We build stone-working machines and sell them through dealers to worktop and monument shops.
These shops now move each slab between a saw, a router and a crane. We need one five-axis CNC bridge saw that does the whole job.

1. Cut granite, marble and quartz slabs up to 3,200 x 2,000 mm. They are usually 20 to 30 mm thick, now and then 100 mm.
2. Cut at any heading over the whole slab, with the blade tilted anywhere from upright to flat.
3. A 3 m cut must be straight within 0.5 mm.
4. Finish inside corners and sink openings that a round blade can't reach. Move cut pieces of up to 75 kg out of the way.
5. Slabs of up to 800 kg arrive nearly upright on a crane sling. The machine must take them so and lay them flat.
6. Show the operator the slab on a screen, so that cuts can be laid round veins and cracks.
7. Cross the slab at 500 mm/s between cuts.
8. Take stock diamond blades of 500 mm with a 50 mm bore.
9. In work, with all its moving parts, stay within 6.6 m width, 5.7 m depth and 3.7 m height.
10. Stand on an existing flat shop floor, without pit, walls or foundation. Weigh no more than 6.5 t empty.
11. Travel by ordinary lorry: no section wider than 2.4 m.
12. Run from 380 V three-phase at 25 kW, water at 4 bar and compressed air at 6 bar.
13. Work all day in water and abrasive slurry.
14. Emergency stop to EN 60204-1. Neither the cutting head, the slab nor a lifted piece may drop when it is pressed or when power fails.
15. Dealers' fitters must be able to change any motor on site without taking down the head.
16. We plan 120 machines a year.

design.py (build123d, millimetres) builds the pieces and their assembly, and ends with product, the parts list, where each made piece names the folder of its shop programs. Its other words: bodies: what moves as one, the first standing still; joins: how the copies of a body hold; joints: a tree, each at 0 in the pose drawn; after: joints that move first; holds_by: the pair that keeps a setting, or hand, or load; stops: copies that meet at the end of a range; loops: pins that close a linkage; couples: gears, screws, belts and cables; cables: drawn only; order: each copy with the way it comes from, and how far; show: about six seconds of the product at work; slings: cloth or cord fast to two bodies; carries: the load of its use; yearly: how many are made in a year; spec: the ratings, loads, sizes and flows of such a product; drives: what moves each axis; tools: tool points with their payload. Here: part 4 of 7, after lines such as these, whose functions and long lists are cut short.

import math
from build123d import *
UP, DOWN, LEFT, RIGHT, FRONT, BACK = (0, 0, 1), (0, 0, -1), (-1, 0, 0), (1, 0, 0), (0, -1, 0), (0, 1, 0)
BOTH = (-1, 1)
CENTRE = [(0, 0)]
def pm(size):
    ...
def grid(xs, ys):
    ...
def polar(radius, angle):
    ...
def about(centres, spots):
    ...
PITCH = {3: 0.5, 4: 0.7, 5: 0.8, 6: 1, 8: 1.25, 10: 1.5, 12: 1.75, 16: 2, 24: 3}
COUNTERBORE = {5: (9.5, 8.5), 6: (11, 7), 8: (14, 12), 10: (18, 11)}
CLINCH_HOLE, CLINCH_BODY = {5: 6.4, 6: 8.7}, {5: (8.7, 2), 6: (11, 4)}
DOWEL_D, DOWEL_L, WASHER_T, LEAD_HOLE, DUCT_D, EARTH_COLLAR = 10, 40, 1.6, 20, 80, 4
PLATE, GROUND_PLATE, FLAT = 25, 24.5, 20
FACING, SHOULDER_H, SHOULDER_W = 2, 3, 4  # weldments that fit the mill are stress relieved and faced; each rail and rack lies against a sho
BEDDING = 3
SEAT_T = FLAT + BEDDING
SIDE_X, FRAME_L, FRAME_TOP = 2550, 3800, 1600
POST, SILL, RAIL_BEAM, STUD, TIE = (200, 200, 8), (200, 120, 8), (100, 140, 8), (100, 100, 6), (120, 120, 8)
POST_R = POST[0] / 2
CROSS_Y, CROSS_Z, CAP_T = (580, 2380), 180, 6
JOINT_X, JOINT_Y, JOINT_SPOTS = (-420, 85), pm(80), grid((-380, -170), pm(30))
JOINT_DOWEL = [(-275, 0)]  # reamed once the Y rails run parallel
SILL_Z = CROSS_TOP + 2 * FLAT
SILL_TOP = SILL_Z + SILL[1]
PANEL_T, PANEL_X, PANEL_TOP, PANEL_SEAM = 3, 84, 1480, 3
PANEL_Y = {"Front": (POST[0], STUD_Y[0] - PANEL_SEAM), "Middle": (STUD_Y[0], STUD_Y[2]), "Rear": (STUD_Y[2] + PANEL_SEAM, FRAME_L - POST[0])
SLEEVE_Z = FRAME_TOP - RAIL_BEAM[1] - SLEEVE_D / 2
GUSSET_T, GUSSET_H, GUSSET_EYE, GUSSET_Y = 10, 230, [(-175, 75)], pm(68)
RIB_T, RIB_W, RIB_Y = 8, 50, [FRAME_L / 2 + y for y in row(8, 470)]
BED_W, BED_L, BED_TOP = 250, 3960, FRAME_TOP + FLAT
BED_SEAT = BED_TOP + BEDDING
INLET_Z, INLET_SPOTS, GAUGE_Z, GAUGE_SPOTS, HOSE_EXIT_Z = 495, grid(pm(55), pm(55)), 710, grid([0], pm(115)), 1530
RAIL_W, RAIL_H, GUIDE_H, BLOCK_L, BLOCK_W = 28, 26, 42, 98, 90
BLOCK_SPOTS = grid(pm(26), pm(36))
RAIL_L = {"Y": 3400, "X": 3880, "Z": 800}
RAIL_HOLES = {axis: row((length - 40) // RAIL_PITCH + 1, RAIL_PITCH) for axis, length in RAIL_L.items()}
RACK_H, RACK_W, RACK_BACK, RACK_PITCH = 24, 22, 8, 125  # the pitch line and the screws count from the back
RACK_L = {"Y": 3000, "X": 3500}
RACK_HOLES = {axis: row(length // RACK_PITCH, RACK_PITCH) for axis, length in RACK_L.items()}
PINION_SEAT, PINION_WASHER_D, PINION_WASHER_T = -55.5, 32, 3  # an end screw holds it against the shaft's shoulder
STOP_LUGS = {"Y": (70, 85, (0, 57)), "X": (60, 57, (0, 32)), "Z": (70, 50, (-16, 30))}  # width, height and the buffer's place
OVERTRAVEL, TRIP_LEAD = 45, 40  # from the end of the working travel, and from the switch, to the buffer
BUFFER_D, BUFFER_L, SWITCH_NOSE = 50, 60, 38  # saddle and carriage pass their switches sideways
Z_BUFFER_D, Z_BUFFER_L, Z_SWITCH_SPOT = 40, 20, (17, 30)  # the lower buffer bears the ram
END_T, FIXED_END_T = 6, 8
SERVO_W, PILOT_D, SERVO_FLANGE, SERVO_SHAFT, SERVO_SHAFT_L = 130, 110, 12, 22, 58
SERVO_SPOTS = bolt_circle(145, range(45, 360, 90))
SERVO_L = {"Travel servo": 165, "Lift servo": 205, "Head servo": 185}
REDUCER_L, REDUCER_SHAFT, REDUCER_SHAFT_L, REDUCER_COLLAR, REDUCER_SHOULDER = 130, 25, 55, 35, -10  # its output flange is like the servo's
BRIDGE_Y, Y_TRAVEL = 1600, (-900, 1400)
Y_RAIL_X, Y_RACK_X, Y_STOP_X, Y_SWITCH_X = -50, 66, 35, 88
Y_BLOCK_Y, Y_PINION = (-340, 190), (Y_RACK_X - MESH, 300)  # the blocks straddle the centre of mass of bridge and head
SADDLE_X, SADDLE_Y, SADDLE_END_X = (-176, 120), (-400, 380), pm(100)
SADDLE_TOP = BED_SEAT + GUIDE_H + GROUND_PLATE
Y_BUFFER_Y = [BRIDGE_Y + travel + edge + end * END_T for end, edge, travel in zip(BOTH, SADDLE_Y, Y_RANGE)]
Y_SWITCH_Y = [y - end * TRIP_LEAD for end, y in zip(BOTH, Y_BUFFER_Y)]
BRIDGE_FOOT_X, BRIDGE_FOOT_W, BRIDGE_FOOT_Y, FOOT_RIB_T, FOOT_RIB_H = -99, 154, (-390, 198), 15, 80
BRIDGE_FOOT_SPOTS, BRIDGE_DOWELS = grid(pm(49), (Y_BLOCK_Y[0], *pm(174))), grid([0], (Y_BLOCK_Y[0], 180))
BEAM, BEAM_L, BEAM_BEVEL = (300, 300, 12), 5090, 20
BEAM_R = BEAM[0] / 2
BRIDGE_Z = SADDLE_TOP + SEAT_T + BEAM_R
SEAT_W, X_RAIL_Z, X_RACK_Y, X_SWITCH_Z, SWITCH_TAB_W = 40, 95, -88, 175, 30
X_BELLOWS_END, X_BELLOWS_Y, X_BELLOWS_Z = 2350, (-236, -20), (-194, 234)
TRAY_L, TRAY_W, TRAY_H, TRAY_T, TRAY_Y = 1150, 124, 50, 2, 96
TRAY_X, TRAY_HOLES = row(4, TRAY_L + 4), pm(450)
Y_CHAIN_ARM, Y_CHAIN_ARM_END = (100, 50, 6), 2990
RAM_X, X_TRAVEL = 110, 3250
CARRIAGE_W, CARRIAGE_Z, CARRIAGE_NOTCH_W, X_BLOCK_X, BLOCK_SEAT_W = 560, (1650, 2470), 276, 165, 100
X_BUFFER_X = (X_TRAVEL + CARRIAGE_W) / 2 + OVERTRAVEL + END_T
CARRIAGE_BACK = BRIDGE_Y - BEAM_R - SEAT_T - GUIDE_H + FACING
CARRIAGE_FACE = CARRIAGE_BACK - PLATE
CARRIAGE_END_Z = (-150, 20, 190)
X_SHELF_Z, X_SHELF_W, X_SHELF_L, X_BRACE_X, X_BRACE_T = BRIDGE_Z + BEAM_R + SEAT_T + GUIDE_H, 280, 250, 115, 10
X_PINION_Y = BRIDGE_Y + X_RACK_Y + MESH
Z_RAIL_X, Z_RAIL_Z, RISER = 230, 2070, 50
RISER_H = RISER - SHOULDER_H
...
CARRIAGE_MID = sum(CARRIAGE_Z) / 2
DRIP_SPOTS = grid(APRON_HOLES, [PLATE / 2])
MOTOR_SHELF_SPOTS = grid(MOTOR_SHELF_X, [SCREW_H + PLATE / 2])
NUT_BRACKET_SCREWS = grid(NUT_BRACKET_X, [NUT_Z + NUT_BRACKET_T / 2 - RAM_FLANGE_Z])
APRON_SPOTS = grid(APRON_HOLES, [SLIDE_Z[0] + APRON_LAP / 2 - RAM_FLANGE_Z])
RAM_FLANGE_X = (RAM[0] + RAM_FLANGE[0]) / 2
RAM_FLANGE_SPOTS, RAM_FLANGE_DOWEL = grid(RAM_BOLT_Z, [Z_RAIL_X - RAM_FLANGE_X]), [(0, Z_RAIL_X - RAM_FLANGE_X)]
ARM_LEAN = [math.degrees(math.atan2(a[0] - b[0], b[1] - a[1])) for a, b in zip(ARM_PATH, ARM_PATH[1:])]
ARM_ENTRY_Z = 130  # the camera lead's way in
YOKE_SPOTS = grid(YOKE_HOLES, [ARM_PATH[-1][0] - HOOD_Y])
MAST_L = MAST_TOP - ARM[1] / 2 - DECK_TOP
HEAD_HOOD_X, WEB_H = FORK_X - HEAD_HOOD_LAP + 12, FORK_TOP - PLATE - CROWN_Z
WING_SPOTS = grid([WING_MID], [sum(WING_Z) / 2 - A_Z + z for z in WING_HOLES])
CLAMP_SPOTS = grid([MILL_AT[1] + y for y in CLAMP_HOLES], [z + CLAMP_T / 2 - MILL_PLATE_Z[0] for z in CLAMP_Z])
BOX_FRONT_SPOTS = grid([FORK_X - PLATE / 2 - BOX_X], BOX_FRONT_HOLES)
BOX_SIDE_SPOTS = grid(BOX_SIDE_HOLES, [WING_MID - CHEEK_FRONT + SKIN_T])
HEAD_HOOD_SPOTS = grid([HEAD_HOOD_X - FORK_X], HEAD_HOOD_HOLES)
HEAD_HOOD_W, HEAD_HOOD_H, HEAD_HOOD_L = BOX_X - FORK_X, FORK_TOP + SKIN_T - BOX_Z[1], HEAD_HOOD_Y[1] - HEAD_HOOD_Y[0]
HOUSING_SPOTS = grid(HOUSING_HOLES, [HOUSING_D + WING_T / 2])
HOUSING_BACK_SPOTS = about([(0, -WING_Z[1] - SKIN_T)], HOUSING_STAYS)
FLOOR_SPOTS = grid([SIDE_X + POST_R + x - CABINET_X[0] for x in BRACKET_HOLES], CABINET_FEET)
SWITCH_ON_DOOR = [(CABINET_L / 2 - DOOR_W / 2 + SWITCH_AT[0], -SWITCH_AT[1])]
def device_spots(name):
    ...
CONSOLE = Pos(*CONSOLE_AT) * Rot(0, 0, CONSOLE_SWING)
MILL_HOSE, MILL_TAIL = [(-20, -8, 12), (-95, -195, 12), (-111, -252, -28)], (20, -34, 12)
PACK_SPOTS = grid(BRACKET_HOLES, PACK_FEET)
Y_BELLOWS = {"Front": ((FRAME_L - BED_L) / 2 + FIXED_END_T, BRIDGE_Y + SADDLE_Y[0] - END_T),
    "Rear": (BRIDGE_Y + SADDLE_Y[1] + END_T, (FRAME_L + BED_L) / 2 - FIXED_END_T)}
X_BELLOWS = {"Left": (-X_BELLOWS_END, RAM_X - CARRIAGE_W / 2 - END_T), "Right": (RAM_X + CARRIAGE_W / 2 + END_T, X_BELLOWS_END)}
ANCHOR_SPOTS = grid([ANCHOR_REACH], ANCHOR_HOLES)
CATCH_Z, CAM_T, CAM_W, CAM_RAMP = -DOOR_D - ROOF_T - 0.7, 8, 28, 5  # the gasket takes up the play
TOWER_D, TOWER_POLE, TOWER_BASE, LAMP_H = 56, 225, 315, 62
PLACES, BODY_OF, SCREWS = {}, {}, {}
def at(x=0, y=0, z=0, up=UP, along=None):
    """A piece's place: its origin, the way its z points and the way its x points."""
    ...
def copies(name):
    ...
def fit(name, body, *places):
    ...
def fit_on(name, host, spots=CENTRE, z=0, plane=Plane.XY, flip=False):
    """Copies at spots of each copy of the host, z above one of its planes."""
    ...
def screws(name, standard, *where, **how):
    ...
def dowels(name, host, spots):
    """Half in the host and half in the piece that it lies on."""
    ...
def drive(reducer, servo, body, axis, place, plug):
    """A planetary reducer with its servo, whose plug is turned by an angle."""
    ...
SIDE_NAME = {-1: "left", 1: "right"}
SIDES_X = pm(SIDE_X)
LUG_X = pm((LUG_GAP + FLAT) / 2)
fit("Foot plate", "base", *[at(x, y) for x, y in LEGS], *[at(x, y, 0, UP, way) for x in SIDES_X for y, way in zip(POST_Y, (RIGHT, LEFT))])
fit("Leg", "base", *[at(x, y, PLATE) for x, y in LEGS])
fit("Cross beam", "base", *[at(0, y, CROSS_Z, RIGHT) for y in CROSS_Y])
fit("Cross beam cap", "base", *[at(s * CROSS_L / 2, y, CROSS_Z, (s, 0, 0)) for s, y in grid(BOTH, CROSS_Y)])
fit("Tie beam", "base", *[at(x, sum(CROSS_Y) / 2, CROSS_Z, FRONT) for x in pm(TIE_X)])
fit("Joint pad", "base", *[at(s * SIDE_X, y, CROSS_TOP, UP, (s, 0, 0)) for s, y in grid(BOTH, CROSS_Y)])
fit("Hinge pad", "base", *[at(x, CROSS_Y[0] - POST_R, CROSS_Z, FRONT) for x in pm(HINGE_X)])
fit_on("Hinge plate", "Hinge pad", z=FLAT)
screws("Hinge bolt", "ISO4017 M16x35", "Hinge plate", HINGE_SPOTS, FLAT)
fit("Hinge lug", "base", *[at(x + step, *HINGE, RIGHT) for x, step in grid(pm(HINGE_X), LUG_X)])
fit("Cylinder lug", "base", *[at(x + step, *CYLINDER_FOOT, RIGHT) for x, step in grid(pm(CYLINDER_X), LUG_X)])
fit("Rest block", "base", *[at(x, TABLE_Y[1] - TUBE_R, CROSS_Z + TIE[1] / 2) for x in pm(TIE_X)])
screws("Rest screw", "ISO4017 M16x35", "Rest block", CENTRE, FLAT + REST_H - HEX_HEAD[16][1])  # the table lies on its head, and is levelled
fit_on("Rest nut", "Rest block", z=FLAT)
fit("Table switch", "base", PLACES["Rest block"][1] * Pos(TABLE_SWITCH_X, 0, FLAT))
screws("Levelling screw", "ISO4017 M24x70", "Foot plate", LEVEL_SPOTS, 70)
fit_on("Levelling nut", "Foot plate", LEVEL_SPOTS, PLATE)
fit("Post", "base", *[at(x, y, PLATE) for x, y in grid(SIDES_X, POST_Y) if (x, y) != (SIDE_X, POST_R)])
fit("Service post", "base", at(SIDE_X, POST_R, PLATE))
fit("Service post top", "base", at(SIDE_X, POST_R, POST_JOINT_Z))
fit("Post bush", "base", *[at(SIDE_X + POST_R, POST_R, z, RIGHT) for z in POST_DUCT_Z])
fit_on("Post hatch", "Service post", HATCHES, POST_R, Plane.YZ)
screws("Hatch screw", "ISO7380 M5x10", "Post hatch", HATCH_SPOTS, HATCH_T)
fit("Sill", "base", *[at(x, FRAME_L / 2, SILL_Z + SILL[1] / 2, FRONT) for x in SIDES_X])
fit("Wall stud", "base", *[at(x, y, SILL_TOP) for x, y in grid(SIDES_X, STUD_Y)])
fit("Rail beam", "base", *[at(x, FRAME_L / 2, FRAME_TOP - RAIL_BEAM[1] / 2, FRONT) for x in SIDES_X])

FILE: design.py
for which, span in PANEL_Y.items():
    fit(f"{which} wall panel", "base", *[at(x + face * PANEL_X, sum(span) / 2, SILL_TOP, (-face, 0, 0), UP) for x, face in grid(SIDES_X, BOTH)])
fit("Lifting sleeve", "base", *[at(x, y, SLEEVE_Z, RIGHT) for x, y in grid(SIDES_X, CROSS_Y)])
fit("Bed rib", "base", *[at(x + face * RAIL_BEAM[0] / 2, y, PANEL_TOP, (0, -face, 0), (face, 0, 0)) for x, face in grid(SIDES_X, BOTH)
    for y in RIB_Y])
fit("Rail bed", "base", *[at(s * SIDE_X, FRAME_L / 2, FRAME_TOP, UP, (0, s, 0)) for s in BOTH])
fit("Bed end plate", "base", *[at(x, FRAME_L / 2 + end * (BED_L / 2 - FIXED_END_T), BED_TOP, (0, end, 0), (-end, 0, 0))
    for x, end in grid(SIDES_X, BOTH)])
fit_on("Joint plate", "Joint pad", z=FLAT)
fit("Gusset", "base", *[at(s * SIDE_X, y + step, SILL_Z, (0, -s, 0), (s, 0, 0)) for s, y in grid(BOTH, CROSS_Y) for step in GUSSET_Y])
dowels("Frame dowel", "Joint plate", JOINT_DOWEL)
screws("Frame bolt", "ISO4017 M16x40", "Joint plate", JOINT_SPOTS, FLAT + 3)
fit_on("Frame washer", "Joint plate", JOINT_SPOTS, FLAT)
fit("Cabinet bracket", "base", *[at(SIDE_X + POST_R, mid + y, CABINET_Z[0], FRONT)
    for mid, feet in ((CABINET_MID, CABINET_FEET), (PACK_Y, PACK_FEET)) for y in feet])
fit("Water valve", "base", at(SIDE_X, 0, INLET_Z, FRONT))
screws("Water valve screw", "ISO4762 M8x20", "Water valve", INLET_SPOTS, 10)
fit("Flow gauge", "base", at(SIDE_X, 0, GAUGE_Z, FRONT))
screws("Gauge screw", "ISO7380 M5x12", "Flow gauge", GAUGE_SPOTS, 4)
fit("Hydraulic pack", "base", at(SIDE_X + POST_R, PACK_Y, CABINET_Z[0]))
screws("Pack screw", "ISO4762 M8x20", "Hydraulic pack", PACK_SPOTS, 5)

# Table
fit("Table front tube", "table", at(0, TABLE_Y[0] + TUBE_R, TABLE_Z, RIGHT))
fit("Table rear tube", "table", at(0, TABLE_Y[1] - TUBE_R, TABLE_Z, RIGHT))
fit("Table tube cap", "table", *[at(s * (TABLE_W / 2 - ROOF_T), TABLE_MID + y, TABLE_Z, (s, 0, 0)) for s, y in grid(BOTH, STRIP_Y[:2])])
fit("Table rib", "table", *[at(x, TABLE_MID, TABLE_Z, FRONT) for x in TABLE_RIB_X])
fit("Table yoke", "table", *[at(x, YOKE_TUBE_Y, TABLE_Z, RIGHT) for x in pm(CYLINDER_X)])
fit("Hinge block", "table", *[at(x + step, HINGE[0], TABLE_Z - TUBE_R, UP, BACK) for x, step in grid(pm(HINGE_X), HINGE_BLOCK_X)])
fit("Lug plate", "table", *[at(x, HINGE[0], TABLE_Z - TUBE_R, DOWN) for x in pm(HINGE_X)])
screws("Lug plate bolt", "ISO4017 M12x35", "Lug plate", grid(HINGE_BLOCK_X, LUG_PLATE_HOLES), LUG_PLATE_T)
fit("Table lug", "table", *[at(x, *HINGE, RIGHT) for x in pm(HINGE_X)])
fit_on("Hinge bush", "Table lug")
fit("Rod lug", "table", *[at(x + step, *CYLINDER_EYE, RIGHT) for x, step in grid(pm(CYLINDER_X), LUG_X)])
fit("Slat strip", "table", *[at(0, TABLE_MID + y, TABLE_Z + TUBE_R) for y in STRIP_Y[:2]])
fit("Slat bearer", "table", *[at(0, TABLE_MID + y, TABLE_Z + TUBE_R) for y in STRIP_Y[2:]])
fit("Slat", "table", *[at(x, TABLE_MID, TABLE_Z + TUBE_R + STRIP_T, UP, BACK) for x in SLAT_X])
screws("Slat screw", "ISO7380 M8x20", "Slat", grid(STRIP_Y[:2], [0]), SLAT_T - SLAT_SINK)
for s, side in SIDE_NAME.items():
    pivot = at(s * SLAB_STOP_X, TABLE_Y[0] - POCKET_GAP / 2, TABLE_Z, (0, -s, 0), (s, 0, 0))
    fit("Slab stop", f"{side} slab stop", pivot)
    fit("Stop bush", "table", pivot)
    fit("Stop pocket", "table", pivot * Pos(0, 0, s * (POCKET_GAP + POCKET_T) / 2))
    fit("Stop rest", "table", *[pivot * Rot(0, 0, swing) * at(0, y, 0, FRONT) for swing, y in zip((0, SLAB_STOP_SWING), pm((SLAB_STOP_W + STOP_REST_T) / 2))])
    fit("Stop sleeve", "table", at(s * SLAB_STOP_X, TABLE_Y[0] + TUBE_R, TABLE_Z, FRONT))
    fit("Cylinder barrel", f"{side} barrel", at(s * CYLINDER_X, *CYLINDER_FOOT,
        (0, CYLINDER_EYE[0] - CYLINDER_FOOT[0], CYLINDER_EYE[1] - CYLINDER_FOOT[1])))
    fit("Cylinder rod", f"{side} rod", PLACES["Cylinder barrel"][-1])
screws("Slab stop bolt", "ISO4017 M16x140", "Stop sleeve", CENTRE, -TUBE_R, flip=True)
for body, x, pivot in (("base", HINGE_X, HINGE), ("base", CYLINDER_X, CYLINDER_FOOT), ("table", CYLINDER_X, CYLINDER_EYE)):
    fit("Pivot pin", body, *[at(s * (x + LUG_GAP / 2 + FLAT), *pivot, (s, 0, 0)) for s in BOTH])
fit_on("Pin retainer", "Pivot pin", z=-PIN_L, flip=True)
fit_on("Grease nipple", "Pivot pin", z=PIN_HEAD_T)
screws("Pin screw", "ISO4017 M12x25", "Pin retainer", CENTRE, RETAINER_T)

# Y axis and bridge
for s, side in SIDE_NAME.items():
    saddle, rail_x = f"{side.title()} saddle", s * (SIDE_X + Y_RAIL_X)
    fit("Y rail", "base", at(rail_x, FRAME_L / 2, BED_SEAT, UP, BACK))
    fit("Y block", "bridge", *[at(rail_x, BRIDGE_Y + y, BED_SEAT, UP, BACK) for y in Y_BLOCK_Y])
    fit("Y rack", "base", at(s * (SIDE_X + Y_RACK_X), FRAME_L / 2, BED_SEAT, UP, (0, s, 0)))
    fit(saddle, "bridge", at(s * SIDE_X, BRIDGE_Y, BED_SEAT + GUIDE_H))
    for end, edge, face in zip(BOTH, SADDLE_Y, Y_BUFFER_Y):
        fit("Saddle end plate", "bridge", at(s * SIDE_X, BRIDGE_Y + edge + end * END_T / 2, BED_TOP, (0, -s, 0), (s, 0, 0)))
        screws("Saddle end screw", "ISO7380 M6x16", saddle, grid(SADDLE_END_X, [GROUND_PLATE / 2]), -edge - end * END_T, Plane.XZ, end > 0)
        fit("Stop lug", "base", at(s * (SIDE_X + Y_STOP_X), face + end * BUFFER_L, BED_TOP, (0, -end, 0), (end, 0, 0)))
    fit("Bridge foot", "bridge", at(s * (SIDE_X + BRIDGE_FOOT_X), BRIDGE_Y, SADDLE_TOP + BEDDING))
    fit("Foot rib", "bridge", PLACES["Bridge foot"][-1] * at(0, -BEAM_R, FLAT, LEFT, FRONT))
    fit("Bridge cap", "bridge", at(s * BEAM_L / 2, BRIDGE_Y, BRIDGE_Z, (s * polar(1, BEAM_BEVEL)[0], 0, polar(1, BEAM_BEVEL)[1])))
    fit("Y pinion", f"{side} Y shaft", at(s * (SIDE_X + Y_PINION[0]), BRIDGE_Y + Y_PINION[1], SADDLE_TOP))
    drive("Travel reducer", "Travel servo", "bridge", f"{side} Y", PLACES["Y pinion"][-1], 0)
fit("Limit switch", "base", *[at(SIDE_X + Y_SWITCH_X, y, BED_TOP, UP, BACK) for y in Y_SWITCH_Y])
fit("Bridge beam", "bridge", at(0, BRIDGE_Y, BRIDGE_Z, RIGHT))
fit_on("Foot bedding", "Bridge foot", z=-BEDDING)
screws("Bridge bolt", "ISO4762 M16x45", "Bridge foot", BRIDGE_FOOT_SPOTS, FLAT)
dowels("Bridge dowel", "Bridge foot", BRIDGE_DOWELS)
fit("Rail seat", "bridge", *[at(0, BRIDGE_Y - BEAM_R, BRIDGE_Z + z, FRONT) for z in pm(X_RAIL_Z)])
fit("Rack seat", "bridge", at(0, BRIDGE_Y + X_RACK_Y, BRIDGE_Z + BEAM_R))
fit("Bridge end plate", "bridge", *[at(x, BRIDGE_Y, BRIDGE_Z, RIGHT) for x in pm(X_BELLOWS_END + FIXED_END_T / 2)])
fit("X stop lug", "bridge", *[at(end * (X_BUFFER_X + BUFFER_L), BRIDGE_Y - BEAM_R, BRIDGE_Z, (-end, 0, 0), (0, 0, -end)) for end in BOTH])
fit("Switch tab", "bridge", *[at(x, BRIDGE_Y - BEAM_R - FLAT, BRIDGE_Z + SWITCH_TAB_Z, FRONT) for x in pm(X_BUFFER_X - TRIP_LEAD)])
fit_on("Limit switch", "Switch tab", [SWITCH_TAB_SPOT])
fit_on("Buffer", "Stop lug", STOP_LUGS["Y"][2:])
fit_on("Buffer", "X stop lug", STOP_LUGS["X"][2:])
fit("Chain arm", "bridge", at(CHAIN_ARM_X, BRIDGE_Y, CHAIN_ARM_Z, RIGHT))
fit("Chain tray", "bridge", *[at(x, X_CHAIN_Y, BRIDGE_Z + BEAM_R) for x in TRAY_X])
screws("Tray screw", "ISO7380 M6x12", "Chain tray", grid(TRAY_HOLES, [0]), TRAY_T)
fit_on("X rail", "Rail seat", z=SEAT_T)
fit_on("X rack", "Rack seat", z=SEAT_T)
for guide in ("Y rail", "Y rack", "X rail", "X rack"):
    fit_on(f"{guide} bedding", guide, z=-BEDDING)

# Carriage
fit("X block", "carriage", *[at(RAM_X + x, BRIDGE_Y - BEAM_R - SEAT_T, BRIDGE_Z + z, FRONT) for z, x in grid(pm(X_RAIL_Z), pm(X_BLOCK_X))])
fit("Carriage plate", "carriage", at(RAM_X, CARRIAGE_BACK, BRIDGE_Z, FRONT))
fit("Drive shelf", "carriage", at(RAM_X, CARRIAGE_BACK, X_SHELF_Z))
fit("Shelf brace", "carriage", *[at(RAM_X + x, CARRIAGE_BACK, X_SHELF_Z + GROUND_PLATE, RIGHT) for x in pm(X_BRACE_X)])
fit("Rail riser", "carriage", *[at(RAM_X + x, CARRIAGE_FACE, Z_RAIL_Z, FRONT, UP) for x in pm(Z_RAIL_X)])
fit_on("Z rail", "Rail riser", z=RISER_H)
for end, face, travel in zip(BOTH, (NUT_Z, NUT_Z + NUT_BRACKET_T), Z_RANGE):
    fit("Z stop lug", "carriage", at(RAM_X + Z_STOP_X, CARRIAGE_FACE, face + travel + end * Z_BUFFER_L, (0, 0, -end), (end, 0, 0)))
    fit("Striker", "carriage", at(RAM_X + end * CARRIAGE_W / 2, CARRIAGE_BACK, BRIDGE_Z, (end, 0, 0), (0, 0, -end)))
    fit("Carriage end plate", "carriage", at(RAM_X + end * (CARRIAGE_W + END_T) / 2, BRIDGE_Y, BRIDGE_Z, RIGHT))
    screws("Carriage end screw", "ISO7380 M6x16", "Carriage plate", grid(CARRIAGE_END_Z, [PLATE / 2]), end * (CARRIAGE_W / 2 + END_T), Plane.YZ,
        end < 0)
    fit("Side shield", "carriage", at(RAM_X + end * CARRIAGE_W / 2, CARRIAGE_FACE, CARRIAGE_MID, FRONT, (end, 0, 0)))
screws("Shield screw", "ISO7380 M5x10", "Side shield", SHIELD_SPOTS, SHIELD_T)
fit("Drip plate", "carriage", at(RAM_X, CARRIAGE_FACE, CARRIAGE_Z[0] - APRON_T))
screws("Drip plate screw", "ISO7380 M5x12", "Drip plate", DRIP_SPOTS, flip=True)
fit_on("Z buffer", "Z stop lug", STOP_LUGS["Z"][2:])
fit_on("Z limit switch", "Z stop lug", [Z_SWITCH_SPOT])
fit("X pinion", "X shaft", at(RAM_X, X_PINION_Y, X_SHELF_Z + GROUND_PLATE))
drive("Travel reducer", "Travel servo", "carriage", "X", PLACES["X pinion"][0], 0)
fit("Motor shelf", "carriage", at(RAM_X, SCREW_Y, MOTOR_SHELF_Z))
screws("Motor shelf screw", "ISO4762 M8x40", "Motor shelf", MOTOR_SHELF_SPOTS, GROUND_PLATE)
drive("Lift reducer", "Lift servo", "carriage", "Z", at(RAM_X, SCREW_Y, MOTOR_SHELF_Z + GROUND_PLATE), 90)

fit("Fixed support", "carriage", at(RAM_X, CARRIAGE_FACE, FIXED_Z, FRONT))
fit("Floating support", "carriage", at(RAM_X, CARRIAGE_FACE, FLOATING_Z, FRONT))
for support, spots in (("Fixed support", FIXED_SPOTS), ("Floating support", FLOATING_SPOTS)):
    screws("Support screw", "ISO4762 M10x80", support, spots, SUPPORT_SHOULDER - COUNTERBORE[10][1])
fit("Ball screw", "Z shaft", at(RAM_X, SCREW_Y, FLOATING_Z))
fit("Coupling", "Z shaft", at(RAM_X, SCREW_Y, COUPLING_Z))
for z, shaft in zip(COUPLING_SCREWS, (SCREW_END_D, REDUCER_SHAFT)):
    screws("Coupling set screw", "ISO4026 M6x12", "Coupling", [(0, z)], shaft / 2 + 12, Plane.XZ)
fit("Lubricator", "carriage", at(RAM_X + LUBRICATOR_AT[0], CARRIAGE_BACK, LUBRICATOR_AT[1], BACK, LEFT))
screws("Lubricator screw", "ISO4762 M6x16", "Lubricator", LUBRICATOR_SPOTS, 4)
fit("Sensor box", "carriage", at(RAM_X + SENSOR_BOX_AT[0], CARRIAGE_FACE, SENSOR_BOX_AT[1], FRONT))

# Ram
HEAD = Pos(RAM_X, C_Y, 0)
fit("Z block", "ram", *[at(RAM_X + x, SLIDE_BACK + GUIDE_H, z, FRONT, UP) for x, z in grid(pm(Z_RAIL_X), Z_BLOCK_Z)])
fit("Ball nut", "ram", at(RAM_X, SCREW_Y, NUT_Z))
fit_on("Nut bracket", "Ball nut")
screws("Ball nut screw", "ISO4762 M8x30", "Ball nut", NUT_SPOTS, -NUT_FLANGE, flip=True)
fit("Slide plate", "ram", at(RAM_X, SLIDE_BACK, RAM_FLANGE_Z, FRONT))
screws("Nut bracket screw", "ISO4762 M10x30", "Slide plate", NUT_BRACKET_SCREWS, GROUND_PLATE - COUNTERBORE[10][1])
fit_on("Slide apron", "Slide plate")
screws("Apron screw", "ISO7380 M5x12", "Slide apron", APRON_SPOTS, -APRON_T, flip=True)
fit("Ram tube", "ram", HEAD * at(z=RAM_Z[0]))
fit("Ram flange", "ram", *[HEAD * at(s * RAM_FLANGE_X, RAM[1] / 2 + RAM_FLANGE_PROUD, RAM_FLANGE_Z, FRONT, (0, 0, -s)) for s in BOTH])
screws("Ram bolt", "ISO4762 M12x60", "Ram flange", RAM_FLANGE_SPOTS, RAM_FLANGE_T)
dowels("Ram dowel", "Ram flange", RAM_FLANGE_DOWEL)
fit("Ram foot", "ram", HEAD * at(z=RAM_FOOT_Z))
fit_on("Collar bedding", "Ram foot", z=GROUND_PLATE)
fit_on("Ram collar", "Collar bedding", z=BEDDING)
screws("Ram foot screw", "ISO4762 M12x45", "Ram foot", RAM_FOOT_SPOTS, flip=True)
dowels("Ram foot dowel", "Ram collar", RAM_FOOT_DOWELS)
fit("Vacuum tank", "ram", HEAD * at(0, -RAM[1] / 2, TANK_Z, FRONT))
screws("Tank screw", "ISO4762 M6x12", "Vacuum tank", TANK_SPOTS, 4)
fit("Ram top", "ram", HEAD * at(z=RAM_Z[1]))
fit("Cover stay", "ram", *[HEAD * at(x, -RAM[1] / 2, COVER_MID + z, FRONT) for x, z in NOSE_SPOTS],
    *[HEAD * at(s * RAM[0] / 2, 0, SIDE_STAY_Z, (s, 0, 0)) for s in BOTH])
fit("Cover jacket", "ram", HEAD * at(0, 0, COVER_Z[1], DOWN))
for s in BOTH:
    screws("Jacket screw", "ISO7380 M6x12", "Cover jacket", [(0, COVER_Z[1] - SIDE_STAY_Z)], s * COVER_W / 2, Plane.YZ, s < 0)
fit("Cover nose", "ram", HEAD * at(0, NOSE_DEPTH - NOSE_WALL - RAM[1] / 2 - STAY_L, COVER_MID, FRONT))
fit_on("Nose spacer", "Cover nose", NOSE_SPOTS, NOSE_DEPTH - NOSE_WALL)
fit_on("Nose washer", "Cover nose", NOSE_SPOTS, NOSE_DEPTH)
screws("Nose screw", "ISO7380 M6x16", "Nose washer", CENTRE, WASHER_T)
fit("Top deck", "ram", HEAD * at(z=COVER_Z[1]))
screws("Deck screw", "ISO4762 M10x30", "Top deck", DECK_SPOTS, DECK_T)
fit_on("Duct bush", "Top deck", [DUCT_SPOT], DECK_T)
fit_on("Valve island", "Top deck", [VALVE_SPOT], DECK_T)
screws("Valve screw", "ISO7380 M5x12", "Valve island", VALVE_SPOTS, 6)
for name, start, lean in zip(("Camera post", "Camera strut", "Camera boom"), ARM_PATH, ARM_LEAN):
    fit(name, "ram", HEAD * Pos(0, *start) * Rot(lean, 0, 0))
fit("Camera yoke", "ram", HEAD * at(0, ARM_PATH[-1][0], YOKE_Z, FRONT))
fit("Camera hood", "ram", HEAD * at(0, HOOD_Y, HOOD_Z[0]))
fit("Camera lid", "ram", HEAD * at(0, HOOD_Y, HOOD_Z[1]))
fit_on("Lens cover", "Camera hood", [(0, LENS_COVER_Z)], HOOD[1] / 2, Plane.XZ)
screws("Lens cover screw", "ISO7380 M4x6", "Lens cover", LENS_COVER_SPOTS, LENS_COVER_T)
fit_on("Lead grommet", "Camera post", [(0, ARM_ENTRY_Z)], ARM[2] - ARM[0] / 2, Plane.YZ, True)
fit("Lead grommet", "ram", HEAD * at(0, *ARM_PATH[-1], FRONT), HEAD * at(0, HOOD_Y + HOOD[1] / 2 - HOOD[2], ARM_PATH[-1][1], BACK))
fit_on("Camera", "Camera lid")
screws("Camera screw", "ISO7380 M5x10", "Camera lid", CAMERA_SPOTS, LID_T)
for s in BOTH:
    screws("Yoke screw", "ISO7380 M6x12", "Camera yoke", YOKE_SPOTS, s * (HOOD[0] / 2 + YOKE_T), Plane.YZ, s < 0)
fit("Chain mast", "ram", HEAD * at(*MAST_SPOT, DECK_TOP))
fit("Chain boom", "ram", HEAD * at(*MAST_SPOT, DECK_TOP + MAST_L, BACK))
fit("Chain plate", "ram", at(RAM_X + MAST_SPOT[0], X_CHAIN_Y, MAST_TOP))

# C and A axes
C_MOTOR, A_AXIS = HEAD * at(C_MOTOR_X, 0, C_FACE + C_MOTOR_Z, UP, LEFT), HEAD * at(-CRADLE_X, 0, A_Z, LEFT)
A_MOTOR = A_AXIS * Pos(0, 0, A_MOTOR_Z) * Rot(0, 0, -90)
for axis, fixed, moving, place, motor in (("C", "ram", "fork", HEAD * at(z=C_FACE), C_MOTOR), ("A", "fork", "cradle", A_AXIS, A_MOTOR)):
    fit(f"{axis} reducer", fixed, place)
    fit(f"{axis} reducer output", moving, place)
    fit(f"{axis} reducer input", f"{axis} rotor", motor)
    fit("Head servo", fixed, motor)
    fit("Head servo rotor", f"{axis} rotor", motor)
screws("C reducer screw", "ISO4762 M10x40", "C reducer", C_CASE_SPOTS, C_FLANGE_Z[0], flip=True)
screws("A reducer screw", "ISO4762 M8x40", "A reducer", A_CASE_SPOTS, A_FLANGE_Z[1])
fit("Fork top", "fork", HEAD * at(z=FORK_TOP - PLATE))
screws("Fork screw", "ISO4762 M12x45", "Fork top", C_OUTPUT_SPOTS, flip=True)
fit_on("Cable sleeve", "Fork top")
fit("Drive cheek", "fork", HEAD * at(-FORK_X, 0, A_Z, RIGHT))
fit("Bearing cheek", "fork", HEAD * at(CHEEK_X, 0, A_Z, RIGHT))
fit("Duct bush", "fork", *[HEAD * at(s * FORK_X, CHEEK_DUCT[0], A_Z + CHEEK_DUCT[1], (s, 0, 0)) for s in BOTH])
fit("Fork front", "fork", HEAD * at(0, FORK_Y[0] + WEB_T, CROWN_Z, FRONT))
fit("Fork back", "fork", HEAD * at(0, FORK_Y[1], CROWN_Z, FRONT))
fit("Lifter wing", "fork", *[HEAD * at(0, WING_MID, WING_Z[1], (0, -s, 0), (s, 0, 0)) for s in BOTH])
screws("Wing screw", "ISO7380 M8x40", "Drive cheek", WING_SPOTS, PLATE)
screws("Wing screw", "ISO7380 M8x40", "Bearing cheek", WING_SPOTS, flip=True)
fit("Housing stay", "fork", *[HEAD * at(s * LIFTER_X + x, WING_Y[1], z, BACK) for s in BOTH for x, z in HOUSING_STAYS])
fit("Sensor box", "fork", HEAD * at(0, FORK_Y[1] - WEB_T, CROWN_Z + WEB_H / 2, FRONT, DOWN))
screws("Sensor box screw", "ISO7380 M5x12", "Sensor box", SENSOR_BOX_SPOTS, 5)
fit("Line laser", "fork", HEAD * at(LASER_AT[0], FORK_Y[0], LASER_AT[1], FRONT))
screws("Laser screw", "ISO7380 M5x12", "Line laser", LASER_SPOTS, 5)
fit("Diverter valve", "fork", HEAD * at(*DIVERTER_AT, FORK_TOP - PLATE, DOWN))
screws("Diverter screw", "ISO7380 M6x16", "Diverter valve", DIVERTER_SPOTS, 5)
fit("Cradle drive side", "cradle", A_AXIS)
fit("Cradle idle side", "cradle", HEAD * at(CRADLE_X, 0, A_Z, RIGHT))
fit("Cradle plate", "cradle", HEAD * at(z=A_Z))
screws("Cradle screw", "ISO4762 M10x40", "Cradle drive side", A_OUTPUT_SPOTS, -CRADLE_T, flip=True)
fit_on("Trunnion", "Cradle idle side")
fit_on("Bearing inner ring", "Trunnion", z=TRUNNION_L - BEARING_W)
fit_on("Trunnion retainer", "Trunnion", z=TRUNNION_L)
screws("Trunnion screw", "ISO4762 M8x60", "Trunnion retainer", TRUNNION_SPOTS, RETAINER_T)
fit_on("Bearing outer ring", "Bearing cheek", z=PLATE - BEARING_W - BEARING_FLOAT)
fit_on("Bearing cap", "Bearing cheek", z=PLATE)
screws("Cap screw", "ISO4762 M6x16", "Bearing cap", CAP_SPOTS, RETAINER_T)

# Saw
SAW = HEAD * at(0, SAW_FACE, A_Z - SAW_DROP, FRONT)
fit("Saw motor", "cradle", SAW)
screws("Saw motor screw", "ISO4762 M12x45", "Cradle plate", SAW_FOOT_SPOTS, CRADLE_T)
dowels("Saw motor dowel", "Cradle plate", SAW_DOWELS)
fit("Saw arbor", "blade", SAW)
fit_on("Inner flange", "Saw arbor", z=BLADE_Z, flip=True)
fit_on("Blade", "Saw arbor", z=BLADE_Z)
fit_on("Outer flange", "Saw arbor", z=BLADE_Z + BLADE_T)
fit_on("Arbor nut", "Saw arbor", z=NUT_SEAT)
fit("Guard back", "cradle", SAW)
screws("Guard screw", "ISO7380 M8x16", "Guard back", SAW_FACE_SPOTS, GUARD_BACK_T)
fit_on("Guard rim", "Guard back", z=GUARD_BACK_T)
fit_on("Guard post", "Guard back", GUARD_POSTS, GUARD_BACK_T)
fit_on("Guard front", "Guard rim", z=GUARD_DEPTH)
screws("Guard front screw", "ISO7380 M6x12", "Guard front", GUARD_POSTS, GUARD_T)
fit_on("Splash flap", "Guard rim", CENTRE, GUARD[-1][0], Plane.YZ)
fit_on("Flap strip", "Splash flap", z=-FLAP_T)
screws("Flap screw", "ISO7380 M5x16", "Flap strip", FLAP_SPOTS, -GUARD_T, flip=True)
fit_on("Water nozzles", "Guard front", [NOZZLE_AT], GUARD_T)
screws("Nozzle screw", "ISO4762 M5x35", "Water nozzles", NOZZLE_SPOTS, 28)
fit("Hose clip", "cradle", HEAD * at(CLIP_X, 0, A_Z + CRADLE_T), SAW * at(CLIP_X, GUARD_CLIP_Y, 0, DOWN))
fit("Cable clip", "cradle", HEAD * at(-CLIP_X, 0, A_Z + CRADLE_T, UP, LEFT))
for clip in ("Hose clip", "Cable clip"):
    screws("Clip screw", "ISO7380 M5x8", clip, CLIP_SPOT, CLIP_T)

# Milling spindle, lifters and their covers
fit("Mill rail", "fork", *[HEAD * at(FORK_X - FACING, y, MILL_RAIL_Z, RIGHT, UP) for y in MILL_RAIL_Y])
screws("Mill rail screw", "ISO4762 M5x20", "Mill rail", grid(MILL_RAIL_HOLES, [0]), MILL_RAIL[1] - COUNTERBORE[5][1])
fit("Mill block", "mill slide", *[HEAD * at(FORK_X - FACING, y, z, RIGHT, UP) for y, z in grid(MILL_RAIL_Y, MILL_BLOCK_Z)])
screws("Mill block screw", "ISO4762 M5x30", "Mill block", MILL_BLOCK_SPOTS, MILL_GUIDE_H + GROUND_PLATE)
fit("Mill plate", "mill slide", HEAD * at(MILL_PLATE_X, 0, MILL_PLATE_Z[0], RIGHT))
fit("Mill cylinder", "fork", HEAD * at(FORK_X + MILL_FOOT_H, MILL_CYLINDER_Y, MILL_CYLINDER_Z, UP, BACK))
fit("Mill piston", "mill slide", PLACES["Mill cylinder"][0] * Pos(0, 0, -MILL_OUT))
screws("Mill cylinder screw", "ISO4762 M6x16", "Mill cylinder", MILL_FOOT_SPOTS, 4 - MILL_FOOT_H, Plane.XZ)
fit("Spindle clamp", "mill slide", *[HEAD * at(*MILL_AT, z) for z in CLAMP_Z])
screws("Clamp screw", "ISO4762 M8x35", "Mill plate", CLAMP_SPOTS, COUNTERBORE[8][1], flip=True)
fit("Mill nozzle", "mill slide", PLACES["Spindle clamp"][0] * at(MILL_NOZZLE_X, CLAMP_ARM / 2, CLAMP_T / 2, BACK, LEFT))
screws("Mill nozzle screw", "ISO4762 M5x35", "Mill nozzle", MILL_NOZZLE_SPOTS, 2 * MILL_TAIL[2])
screws("Pinch screw", "ISO4762 M8x40", "Spindle clamp", [(PINCH_Y, CLAMP_T / 2)], CLAMP_EAR, Plane.YZ)
fit("Mill motor", "mill slide", HEAD * at(*MILL_AT, MILL_Z))
fit("Mill rotor", "mill tool", *PLACES["Mill motor"])
fit_on("Finger bit", "Mill rotor", z=MILL_NOSE)
for s, side in SIDE_NAME.items():
    fit("Lifter cylinder", "fork", HEAD * at(s * LIFTER_X, WING_Y[1] + AIR_BODY / 2, LIFTER_Z))
    fit("Lifter piston", f"{side} pad", PLACES["Lifter cylinder"][-1])
    fit("Lifter housing", "fork", HEAD * at(s * LIFTER_X, WING_Y[1] + HOUSING_D, WING_Z[1] + SKIN_T, FRONT))
    fit("Head box", "fork", HEAD * at(s * BOX_X, CHEEK_FRONT - SKIN_T, BOX_MID, BACK, (s, 0, 0)))
    fit("Head hood", "fork", HEAD * at(s * FORK_X, HEAD_HOOD_MID, FORK_TOP + SKIN_T, DOWN, (s, 0, 0)))
for y in pm((HEAD_HOOD_L - SKIN_T) / 2):
    fit_on("Hood end", "Head hood", CENTRE, y, Plane.XZ)
screws("Lifter screw", "ISO4762 M6x65", "Lifter cylinder", LIFTER_SPOTS, -AIR_BODY / 2, Plane.XZ, True)
fit_on("Vacuum pad", "Lifter piston", z=-TOOL_PLATE, flip=True)
fit_on("Pad seal", "Vacuum pad", TOOL_SPOTS, PAD_T - PAD_LIP)
screws("Pad screw", "ISO7380 M8x25", "Pad seal", CENTRE, PAD_SEAL_T)
screws("Housing screw", "ISO7380 M5x10", "Lifter housing", HOUSING_SPOTS, 0, Plane.XZ, True)
screws("Housing screw", "ISO7380 M5x10", "Lifter housing", HOUSING_BACK_SPOTS, flip=True)
screws("Box screw", "ISO7380 M5x10", "Head box", BOX_FRONT_SPOTS, flip=True)
screws("Box screw", "ISO7380 M5x10", "Head box", BOX_SIDE_SPOTS, 0, Plane.YZ)
screws("Hood screw", "ISO7380 M5x10", "Head hood", HEAD_HOOD_SPOTS, flip=True)

# Screws of the guides and drives
for axis, standard, grip in (("Y", "ISO4762 M10x25", GROUND_PLATE - COUNTERBORE[10][1]), ("X", "ISO4762 M10x35", PLATE - FACING),
    ("Z", "ISO4762 M10x25", GROUND_PLATE - COUNTERBORE[10][1])):
    screws(f"{axis} rail screw", "ISO4762 M8x30", f"{axis} rail", grid(RAIL_HOLES[axis], [0]), RAIL_H - COUNTERBORE[8][1])
    screws(f"{axis} block screw", standard, f"{axis} block", BLOCK_SPOTS, GUIDE_H + grip)
for axis in RACK_L:
    screws(f"{axis} rack screw", "ISO4762 M6x30", f"{axis} rack", grid(RACK_HOLES[axis], [0]), RACK_H - COUNTERBORE[6][1])
    fit_on("Pinion washer", f"{axis} pinion", z=PINION_SEAT, flip=True)
screws("Pinion screw", "ISO7380 M10x20", "Pinion washer", CENTRE, PINION_WASHER_T)
for reducer in ("Travel reducer", "Lift reducer"):
    screws(f"{reducer} screw", "ISO4017 M8x25", reducer, SERVO_SPOTS, SERVO_FLANGE)
for servo in SERVO_L:
    screws(f"{servo} screw", "ISO4762 M8x30", servo, SERVO_SPOTS, SERVO_FLANGE)

# Bellows and drag chains
for which, (start, _) in Y_BELLOWS.items():
    fit(f"{which} bellows", "bridge", *[at(x, start, BED_TOP, BACK, LEFT) for x in SIDES_X])
for which, (start, _) in X_BELLOWS.items():
    fit(f"{which} bellows", "carriage", at(start, BRIDGE_Y, BRIDGE_Z, RIGHT))
fit("X chain", "bridge", at(X_CHAIN_FIXED, X_CHAIN_Y, X_CHAIN_Z[0], FRONT))
fit("X chain anchor", "bridge", at(X_CHAIN_FIXED, X_CHAIN_Y, X_CHAIN_Z[0]))
fit("X chain anchor", "ram", at(X_CHAIN_END, X_CHAIN_Y, X_CHAIN_Z[1]))
fit("Y chain", "bridge", at(Y_CHAIN_X, Y_CHAIN_FIXED, Y_CHAIN_Z[0], RIGHT))
fit("Y chain anchor", "base", at(Y_CHAIN_X, Y_CHAIN_FIXED, Y_CHAIN_Z[0], UP, BACK))
fit("Y chain anchor", "bridge", at(Y_CHAIN_X, Y_CHAIN_END, Y_CHAIN_Z[1], UP, BACK))
screws("X anchor screw", "ISO7380 M6x16", "X chain anchor", ANCHOR_SPOTS, ANCHOR_T - CHAIN_AXIS)
screws("Y anchor screw", "ISO7380 M6x12", "Y chain anchor", ANCHOR_SPOTS, ANCHOR_T - CHAIN_AXIS)

# Cabinet
fit("Cabinet floor", "base", at(CABINET_X[0], CABINET_MID, CABINET_Z[0]))
fit("Cabinet shell", "base", at(CABINET_X[0], CABINET_MID, CABINET_LEVEL, RIGHT))
fit("Cabinet roof", "base", at(CABINET_X[0], CABINET_MID, CABINET_Z[1] - ROOF_T))
screws("Cabinet screw", "ISO4762 M8x20", "Cabinet floor", FLOOR_SPOTS, ROOF_T)
fit("Door rail", "base", *[at(CABINET_X[1], CABINET_MID, CABINET_LEVEL + z, LEFT, (0, end, 0)) for z, end in grid(pm((CABINET_H - LIP) / 2), BOTH)])
fit_on("Plate rail", "Cabinet shell", grid([0], PANEL_RAIL_Z), SHEET_T + PANEL_RAIL[1], flip=True)
fit_on("Mounting plate", "Cabinet shell", z=SHEET_T + PANEL_RAIL[1])
screws("Mounting plate screw", "ISO4762 M6x12", "Mounting plate", PANEL_SPOTS, ROOF_T)
fit_on("Toothed washer", "Mounting plate", [EARTH_SPOT], ROOF_T)
screws("Earth stud", "ISO4762 M6x12", "Toothed washer", CENTRE, 0.7)
for name, size in DEVICES.items():
    fit_on(name, "Mounting plate", size[3], ROOF_T)
    screws("Device screw", "ISO7380 M5x10", name, device_spots(name), 3)
fit_on("Board standoff", "Mounting plate", about([BOARD_AT], BOARD_SPOTS))
fit_on("Relay board", "Mounting plate", [BOARD_AT], BOARD_STANDOFF)
screws("Board screw", "ISO7045 M3x8", "Relay board", BOARD_SPOTS, BOARD_T)

DOORS, DOOR_PANS = ("front door", "rear door"), ("Switch door", "Cabinet door")
for end, y, name, door, pan in zip(BOTH, CABINET_Y, ("Filter fan", "Outlet filter"), DOORS, DOOR_PANS):
    fit(name, "base", at(FAN_AT[0], y, FAN_AT[1], (0, end, 0)))
    screws("Filter screw", "ISO7380 M5x16", name, FAN_SPOTS, 8)
    fit(pan, door, at(CABINET_X[1] + DOOR_D, y - end * DOOR_W / 2, CABINET_LEVEL, LEFT, (0, -end, 0)))
    fit("Door hinge", "base", *[at(CABINET_X[1], y, CABINET_LEVEL + z, (0, end, 0), LEFT) for z in DOOR_HINGE_Z])
    fit("Door hinge leaf", door, *[place * Rot(0, 0, 180) for place in PLACES["Door hinge"][-2:]])
    fit("Door lock spindle", f"{door} lock", PLACES[pan][0] * at(LOCK_X, up=DOWN))
    fit_on("Door lock", pan, [(LOCK_X, 0)], flip=True)
    fit_on("Door lock nut", pan, [(LOCK_X, 0)], SHEET_T)
    fit_on("Door gasket", pan)
fit_on("Switch handle", "Switch door", SWITCH_ON_DOOR, flip=True)
screws("Switch handle screw", "ISO7380 M5x12", "Switch handle", SWITCH_HANDLE_SPOTS, 5)
fit_on("Door lock cam", "Door lock spindle", z=CATCH_Z, flip=True)
screws("Cam screw", "ISO7380 M5x12", "Door lock cam", CENTRE, CAM_T)
screws("Door hinge screw", "ISO7380 M5x12", "Door hinge", DOOR_HINGE_SPOTS, 5)
screws("Door leaf screw", "ISO7380 M5x12", "Door hinge leaf", DOOR_HINGE_SPOTS, 5)
fit("Door post", "base", at(CABINET_X[1], CABINET_MID, CABINET_LEVEL, LEFT, UP))
for end in BOTH:
    screws("Door post screw", "ISO7380 M5x10", "Door post", DOOR_POST_SPOTS, end * (CABINET_H / 2 + ROOF_T), Plane.YZ, end < 0)
fit("Mains gland", "base", at(*MAINS_AT, CABINET_Z[0], DOWN))
fit_on("Mains gland nut", "Mains gland", z=-ROOF_T, flip=True)
fit("Gland", "base", *[at(x, CABINET_Y[0], z, FRONT) for x, z in GLAND_AT])
fit_on("Gland nut", "Gland", z=-SHEET_T, flip=True)
fit("Roof grommet", "base", at(*ROOF_DUCT, CABINET_Z[1] - ROOF_T))
fit("Floor grommet", "base", at(*FLOOR_DUCT, CABINET_Z[0]))
fit("Air unit", "base", at(AIR_UNIT_AT[0], CABINET_Y[1], AIR_UNIT_AT[1], BACK, LEFT))
screws("Air unit screw", "ISO7380 M5x12", "Air unit", AIR_UNIT_SPOTS, 5)
fit("Signal tower", "base", at(*TOWER_AT, CABINET_Z[1]))
screws("Tower screw", "ISO7380 M5x12", "Signal tower", TOWER_SPOTS, 5)
for k, name in enumerate(("Green lamp", "Amber lamp", "Red lamp")):
    fit_on(name, "Signal tower", z=TOWER_BASE + k * LAMP_H)

# Console
CONSOLE_END = CONSOLE_H / 2 + CONSOLE_LID_T
fit("Console shell", "base", CONSOLE * at(up=BACK))
fit("Console top", "base", CONSOLE * at(z=CONSOLE_H / 2))
fit("Console bottom", "base", CONSOLE * at(z=-CONSOLE_END))
fit_on("Console back", "Console shell", z=CONSOLE_D)
screws("Console back screw", "ISO7380 M5x10", "Console back", CONSOLE_BACK_SPOTS, SHEET_T)
fit("Console lug", "base", *[at(SIDE_X + POST_R, POST_R, CONSOLE_AT[2] + z) for z in (CONSOLE_END, -CONSOLE_END - CONSOLE_LUG_T)])
screws("Console screw", "ISO7380 M8x20", "Console top", CONSOLE_LUG_SPOTS, CONSOLE_LID_T + CONSOLE_LUG_T)
screws("Console screw", "ISO7380 M8x20", "Console bottom", CONSOLE_LUG_SPOTS, -CONSOLE_LUG_T, flip=True)
fit_on("Weld nut", "Console screw", z=-CONSOLE_LUG_T - CONSOLE_LID_T, flip=True)
fit_on("Gland", "Console bottom", CONSOLE_DUCTS, flip=True)
fit_on("Gland nut", "Console bottom", CONSOLE_DUCTS, CONSOLE_LID_T)
fit("Operator panel", "base", CONSOLE * at(up=FRONT))
screws("Bezel screw", "ISO7380 M5x16", "Operator panel", BEZEL_SPOTS, BEZEL_T)
fit_on("Screen", "Operator panel", [(0, SCREEN_Y)], BEZEL_T - 4)
fit_on("Stop button", "Operator panel", [STOP_BUTTON], BEZEL_T)
fit("Console handle", "base", CONSOLE * at(CONSOLE_W / 2, HANDLE_SPOTS[0][1], 0, RIGHT, UP))
screws("Handle screw", "ISO7380 M6x10", "Console handle", [(x, 0) for x, _ in HANDLE_SPOTS], -SHEET_T, flip=True)
fit_on("Keyboard shelf", "Console bottom", z=-SHELF_T)
screws("Shelf screw", "ISO7380 M6x12", "Keyboard shelf", SHELF_SPOTS, flip=True)
fit_on("Keyboard", "Keyboard shelf", [(0, KEYBOARD_Y)], SHELF_T)
screws("Keyboard screw", "ISO7380 M5x10", "Keyboard", KEYBOARD_SPOTS, -SHELF_T, flip=True)

# Clinch nuts, wherever a screw ends in thin sheet: the screws, how far under their heads, and the sheet
FITTINGS = {}
for places, size, grip, sheet in (
    (PLACES["Filter screw"], 5, 8 + SHEET_T, "Cabinet shell-1"),
    (PLACES["Air unit screw"] + PLACES["Door hinge screw"], 5, 5 + SHEET_T, "Cabinet shell-1"),
    (PLACES["Door leaf screw"][:4] + PLACES["Switch handle screw"], 5, 5 + SHEET_T, "Switch door-1"),
    (PLACES["Door leaf screw"][4:], 5, 5 + SHEET_T, "Cabinet door-1"),
    (PLACES["Door post screw"], 5, 2 * ROOF_T, "Door post-1"),
    (PLACES["Tower screw"], 5, 5 + ROOF_T, "Cabinet roof-1"),
    (PLACES["Y anchor screw"][:2], 6, ANCHOR_T + ROOF_T, "Cabinet roof-1"),
    (PLACES["Mounting plate screw"][::2], 6, 2 * ROOF_T, "Plate rail-1"),
    (PLACES["Mounting plate screw"][1::2], 6, 2 * ROOF_T, "Plate rail-2"),
    (PLACES["Device screw"], 5, 3 + ROOF_T, "Mounting plate-1"),
    (PLACES["Bezel screw"], 5, BEZEL_T + SHEET_T, "Console shell-1"),
    (PLACES["Console back screw"], 5, 2 * SHEET_T, "Console shell-1"),
    (PLACES["Shelf screw"], 6, SHELF_T + CONSOLE_LID_T, "Console bottom-1"),
    (PLACES["Yoke screw"], 6, YOKE_T + HOOD[2], "Camera hood-1"),
    (PLACES["Flap screw"], 5, FLAP_T + 2 * GUARD_T, "Guard rim-1"),
    (PLACES["Nozzle screw"], 5, 28 + GUARD_T, "Guard front-1"),
):
    fit(f"Clinch nut M{size}", BODY_OF[sheet], *[place * Pos(0, 0, -grip) * Rot(180, 0, 0) for place in places])
    FITTINGS.setdefault(sheet, []).extend(copies(f"Clinch nut M{size}")[-len(places):])

# Bonding studs on the cabinet, its doors, the frame and each link that carries a servo
BONDED = [
    *[("Cabinet shell-1", at(CABINET_X[1] - 90, y - end * SHEET_T, CABINET_LEVEL, (0, -end, 0))) for end, y in zip(BOTH, CABINET_Y)],
    *[(f"{pan}-1", PLACES[pan][0] * Pos(100 - DOOR_W / 2, end * 200, SHEET_T)) for end, pan in zip(BOTH, DOOR_PANS)],
    ("Cabinet bracket-2", at(FLOOR_DUCT[0] + 60, CABINET_MID + CABINET_FEET[1] - FLAT / 2, CABINET_Z[0] - 35, FRONT)),
    ("Chain arm-1", at(SIDE_X + 150, BRIDGE_Y, CHAIN_ARM_Z + Y_CHAIN_ARM[1] / 2)),
    ("Carriage plate-1", at(RAM_X - LUBRICATOR_AT[0], CARRIAGE_BACK, LUBRICATOR_AT[1], BACK)),
    ("Top deck-1", HEAD * at(-140, -30, DECK_TOP)),
    ("Fork back-1", HEAD * at(120, FORK_Y[1] - WEB_T, CROWN_Z + 90, FRONT)),
]
for host, place in BONDED:
    fit("Bonding stud", BODY_OF[host], place)
    FITTINGS.setdefault(host, []).append(copies("Bonding stud")[-1])
fit_on("Bonding nut", "Bonding stud", z=EARTH_COLLAR)
fit_on("Bonding nut", "Mounting plate", [EARTH_SPOT], flip=True)

# ---- Parts list
STEEL, SHEET, STAINLESS = "mild steel S235", "steel DC01", "stainless steel 304"
FRAME_PAINT, WHITE, RED, BRUSHED, ZINC = "#dde2ec paint", "#f3f3f8 paint", "#c8141e paint", "stainless steel", "zinc steel"
PIECES = {}


def listed(names):
    return names.split(", ")


def made(names, material, finish):
    for name in listed(names):
        PIECES[name] = {"folder": name.lower().replace(" ", "_"), "material": material, "finish": finish}


def bought(name, what, finish, grams, *threads, material="steel"):
    PIECES[name] = {"bought": what, "finish": finish, "material": material, "grams": grams, "threads": [one for some in threads for one in some]}


def thread(d, z0, z1, spots=CENTRE, plane=Plane.XY, male=False, pitch=None):
    return [{"male": male, "d": d, "pitch": pitch or PITCH[d], "from": tuple(plane.from_local_coords((x, y, z0))),
        "to": tuple(plane.from_local_coords((x, y, z1)))} for x, y in spots]


made("Foot plate, Leg, Cross beam, Cross beam cap, Tie beam, Joint pad, Hinge lug, Cylinder lug, Rest block", STEEL, FRAME_PAINT)
made("Hinge pad, Hinge plate, Hinge block, Lug plate, Stop pocket, Stop rest, Post hatch, Foot rib, X stop lug, Z stop lug, Switch tab", STEEL, FRAME_PAINT)
made("Post, Service post, Service post top, Sill, Wall stud, Rail beam", STEEL, FRAME_PAINT)
made("Front wall panel, Middle wall panel, Rear wall panel, Lifting sleeve", STEEL, FRAME_PAINT)
made("Bed rib, Rail bed, Bed end plate, Joint plate, Gusset, Stop lug, Cabinet bracket, Console lug, Console top, Console bottom", STEEL, FRAME_PAINT)
made("Table front tube, Table rear tube, Table tube cap, Table rib, Table yoke, Table lug, Rod lug, Slat strip, Slat bearer, Stop sleeve", STEEL,
    FRAME_PAINT)
made("Left saddle, Right saddle, Saddle end plate, Bridge beam, Bridge cap, Bridge foot, Rail seat, Rack seat, Bridge end plate, Chain arm", STEEL,
    FRAME_PAINT)
made("Carriage plate, Drive shelf, Shelf brace, Rail riser, Striker, Carriage end plate, Motor shelf", STEEL, FRAME_PAINT)
made("Ram tube, Ram flange, Ram collar, Ram foot, Ram top, Cover stay, Top deck, Chain mast, Chain boom, Chain plate", STEEL, FRAME_PAINT)
made("Slab stop, Camera post, Camera strut, Camera boom, Camera yoke, Camera hood, Camera lid, Lens cover", STEEL, RED)
made("Fork top, Drive cheek, Bearing cheek, Fork front, Fork back, Lifter wing, Housing stay, Cradle drive side, Cradle idle side, Cradle plate",
    STEEL, RED)
made("Slide plate, Mill plate, Stop bush, Nut bracket, Pin retainer, Trunnion retainer, Bearing cap", STEEL, ZINC)
made("Pivot pin, Trunnion", "steel C45", ZINC)
made("Inner flange, Outer flange", "steel C45", RED)
made("Cover jacket", SHEET, WHITE)
made("Chain tray, Cabinet shell, Cabinet floor, Cabinet roof, Cabinet door, Switch door, Door post, Door rail", SHEET, FRAME_PAINT)
made("Plate rail, Console shell, Console back", SHEET, FRAME_PAINT)
made("Keyboard shelf", STEEL, "#2a2e36 paint")
made("Mounting plate", "galvanised steel DX51D", ZINC)
made("Guard back, Guard rim, Guard post, Guard front, Flap strip, Head box, Head hood, Hood end, Lifter housing", STAINLESS, BRUSHED)
made("Side shield, Drip plate, Slide apron", STAINLESS, BRUSHED)
made("Cover nose", "ABS", "#f3f3f8 plastic")
made("Spindle clamp", "aluminium 6061-T6", "aluminium")
made("Hinge bush", "phosphor bronze", "bronze")
made("Splash flap", "rubber EPDM", "black rubber")
made("Slat", "pine", "pine")
made("Relay board", "FR4", "green plastic")

BLACK, GREY, SILVER = "#1c1d21 paint", "#8a8f98 paint", "aluminium"
# Every screw on a moving link, and each pin screw, goes in with medium thread lock. Cover screws and those in the spray are A2.
SPRAYED = listed("Nozzle screw, Pinch screw, Clamp screw, Cap screw, Mill cylinder screw, Mill rail screw, Mill block screw, Mill nozzle screw, "
    "Lifter screw, Pin screw, Water valve screw")
PIECES.update({name: {"bought": standard, "finish": BRUSHED if "7380" in standard or name in SPRAYED else ZINC} for name, standard in SCREWS.items()})
PIECES["Levelling nut"] = {"bought": "ISO4032 M24", "finish": ZINC}
PIECES["Frame washer"] = {"bought": "ISO7089 M16", "finish": ZINC}
bought("Pinion washer", f"hardened shaft end washer 10.5 x {PINION_WASHER_D} x {PINION_WASHER_T}", ZINC, 17)
bought("Pad seal", "bonded sealing washer M8, 8.7 x 14 x 1, stainless with an NBR lip", BRUSHED, 0.7, material=STAINLESS)
for name, size in (("Hose clip", HOSE_D), ("Cable clip", SAW_CABLE_D)):
    bought(name, f"lined stainless P-clip {size} to DIN 3016", BRUSHED, 12, material=STAINLESS)
PIECES.update({name: {"bought": f"ISO2338 {DOWEL_D}x{DOWEL_L}"} for name in PLACES if name.endswith("dowel")})

PIECES.update({f"Clinch nut M{d}": {"bought": f"CLINCH M{d}"} for d in CLINCH_HOLE})  # the four in the guard are hardened stainless
PIECES["Rest nut"] = {"bought": "ISO4032 M16", "finish": ZINC}
PIECES["Bonding nut"] = {"bought": "ISO4032 M6", "finish": BRUSHED}
bought("Bonding stud", "weld-on earth stud M6 with contact collar", "steel", 12, thread(6, EARTH_COLLAR, EARTH_COLLAR + 8, male=True))
bought("Weld nut", "hexagon weld nut M8 to DIN 929", "steel", 6, thread(8, 0, 6.5))
bought("Grease nipple", "grease nipple M6 to DIN 71412", ZINC, 3, thread(6, 0, -6, male=True))
bought("Nose washer", "large washer 6.4 x 18 to ISO 7093", BRUSHED, 3)
bought("Nose spacer", "spacer sleeve 6.4 x 10 x 3", BRUSHED, 1, material=STAINLESS)
bought("Toothed washer", "toothed lock washer 6.4 to DIN 6797", ZINC, 0.3)
PIECES["Board standoff"] = {"bought": f"STANDOFF M3x{BOARD_STANDOFF}"}
for axis, length in RAIL_L.items():
    what = f"linear guide size 30, rail {length} with two sealed, preloaded flanged blocks"
    bought(f"{axis} rail", what, "steel", round(4.47 * length))
    bought(f"{axis} block", what, "steel", 1090, thread(10, GUIDE_H, GUIDE_H - 16, BLOCK_SPOTS))
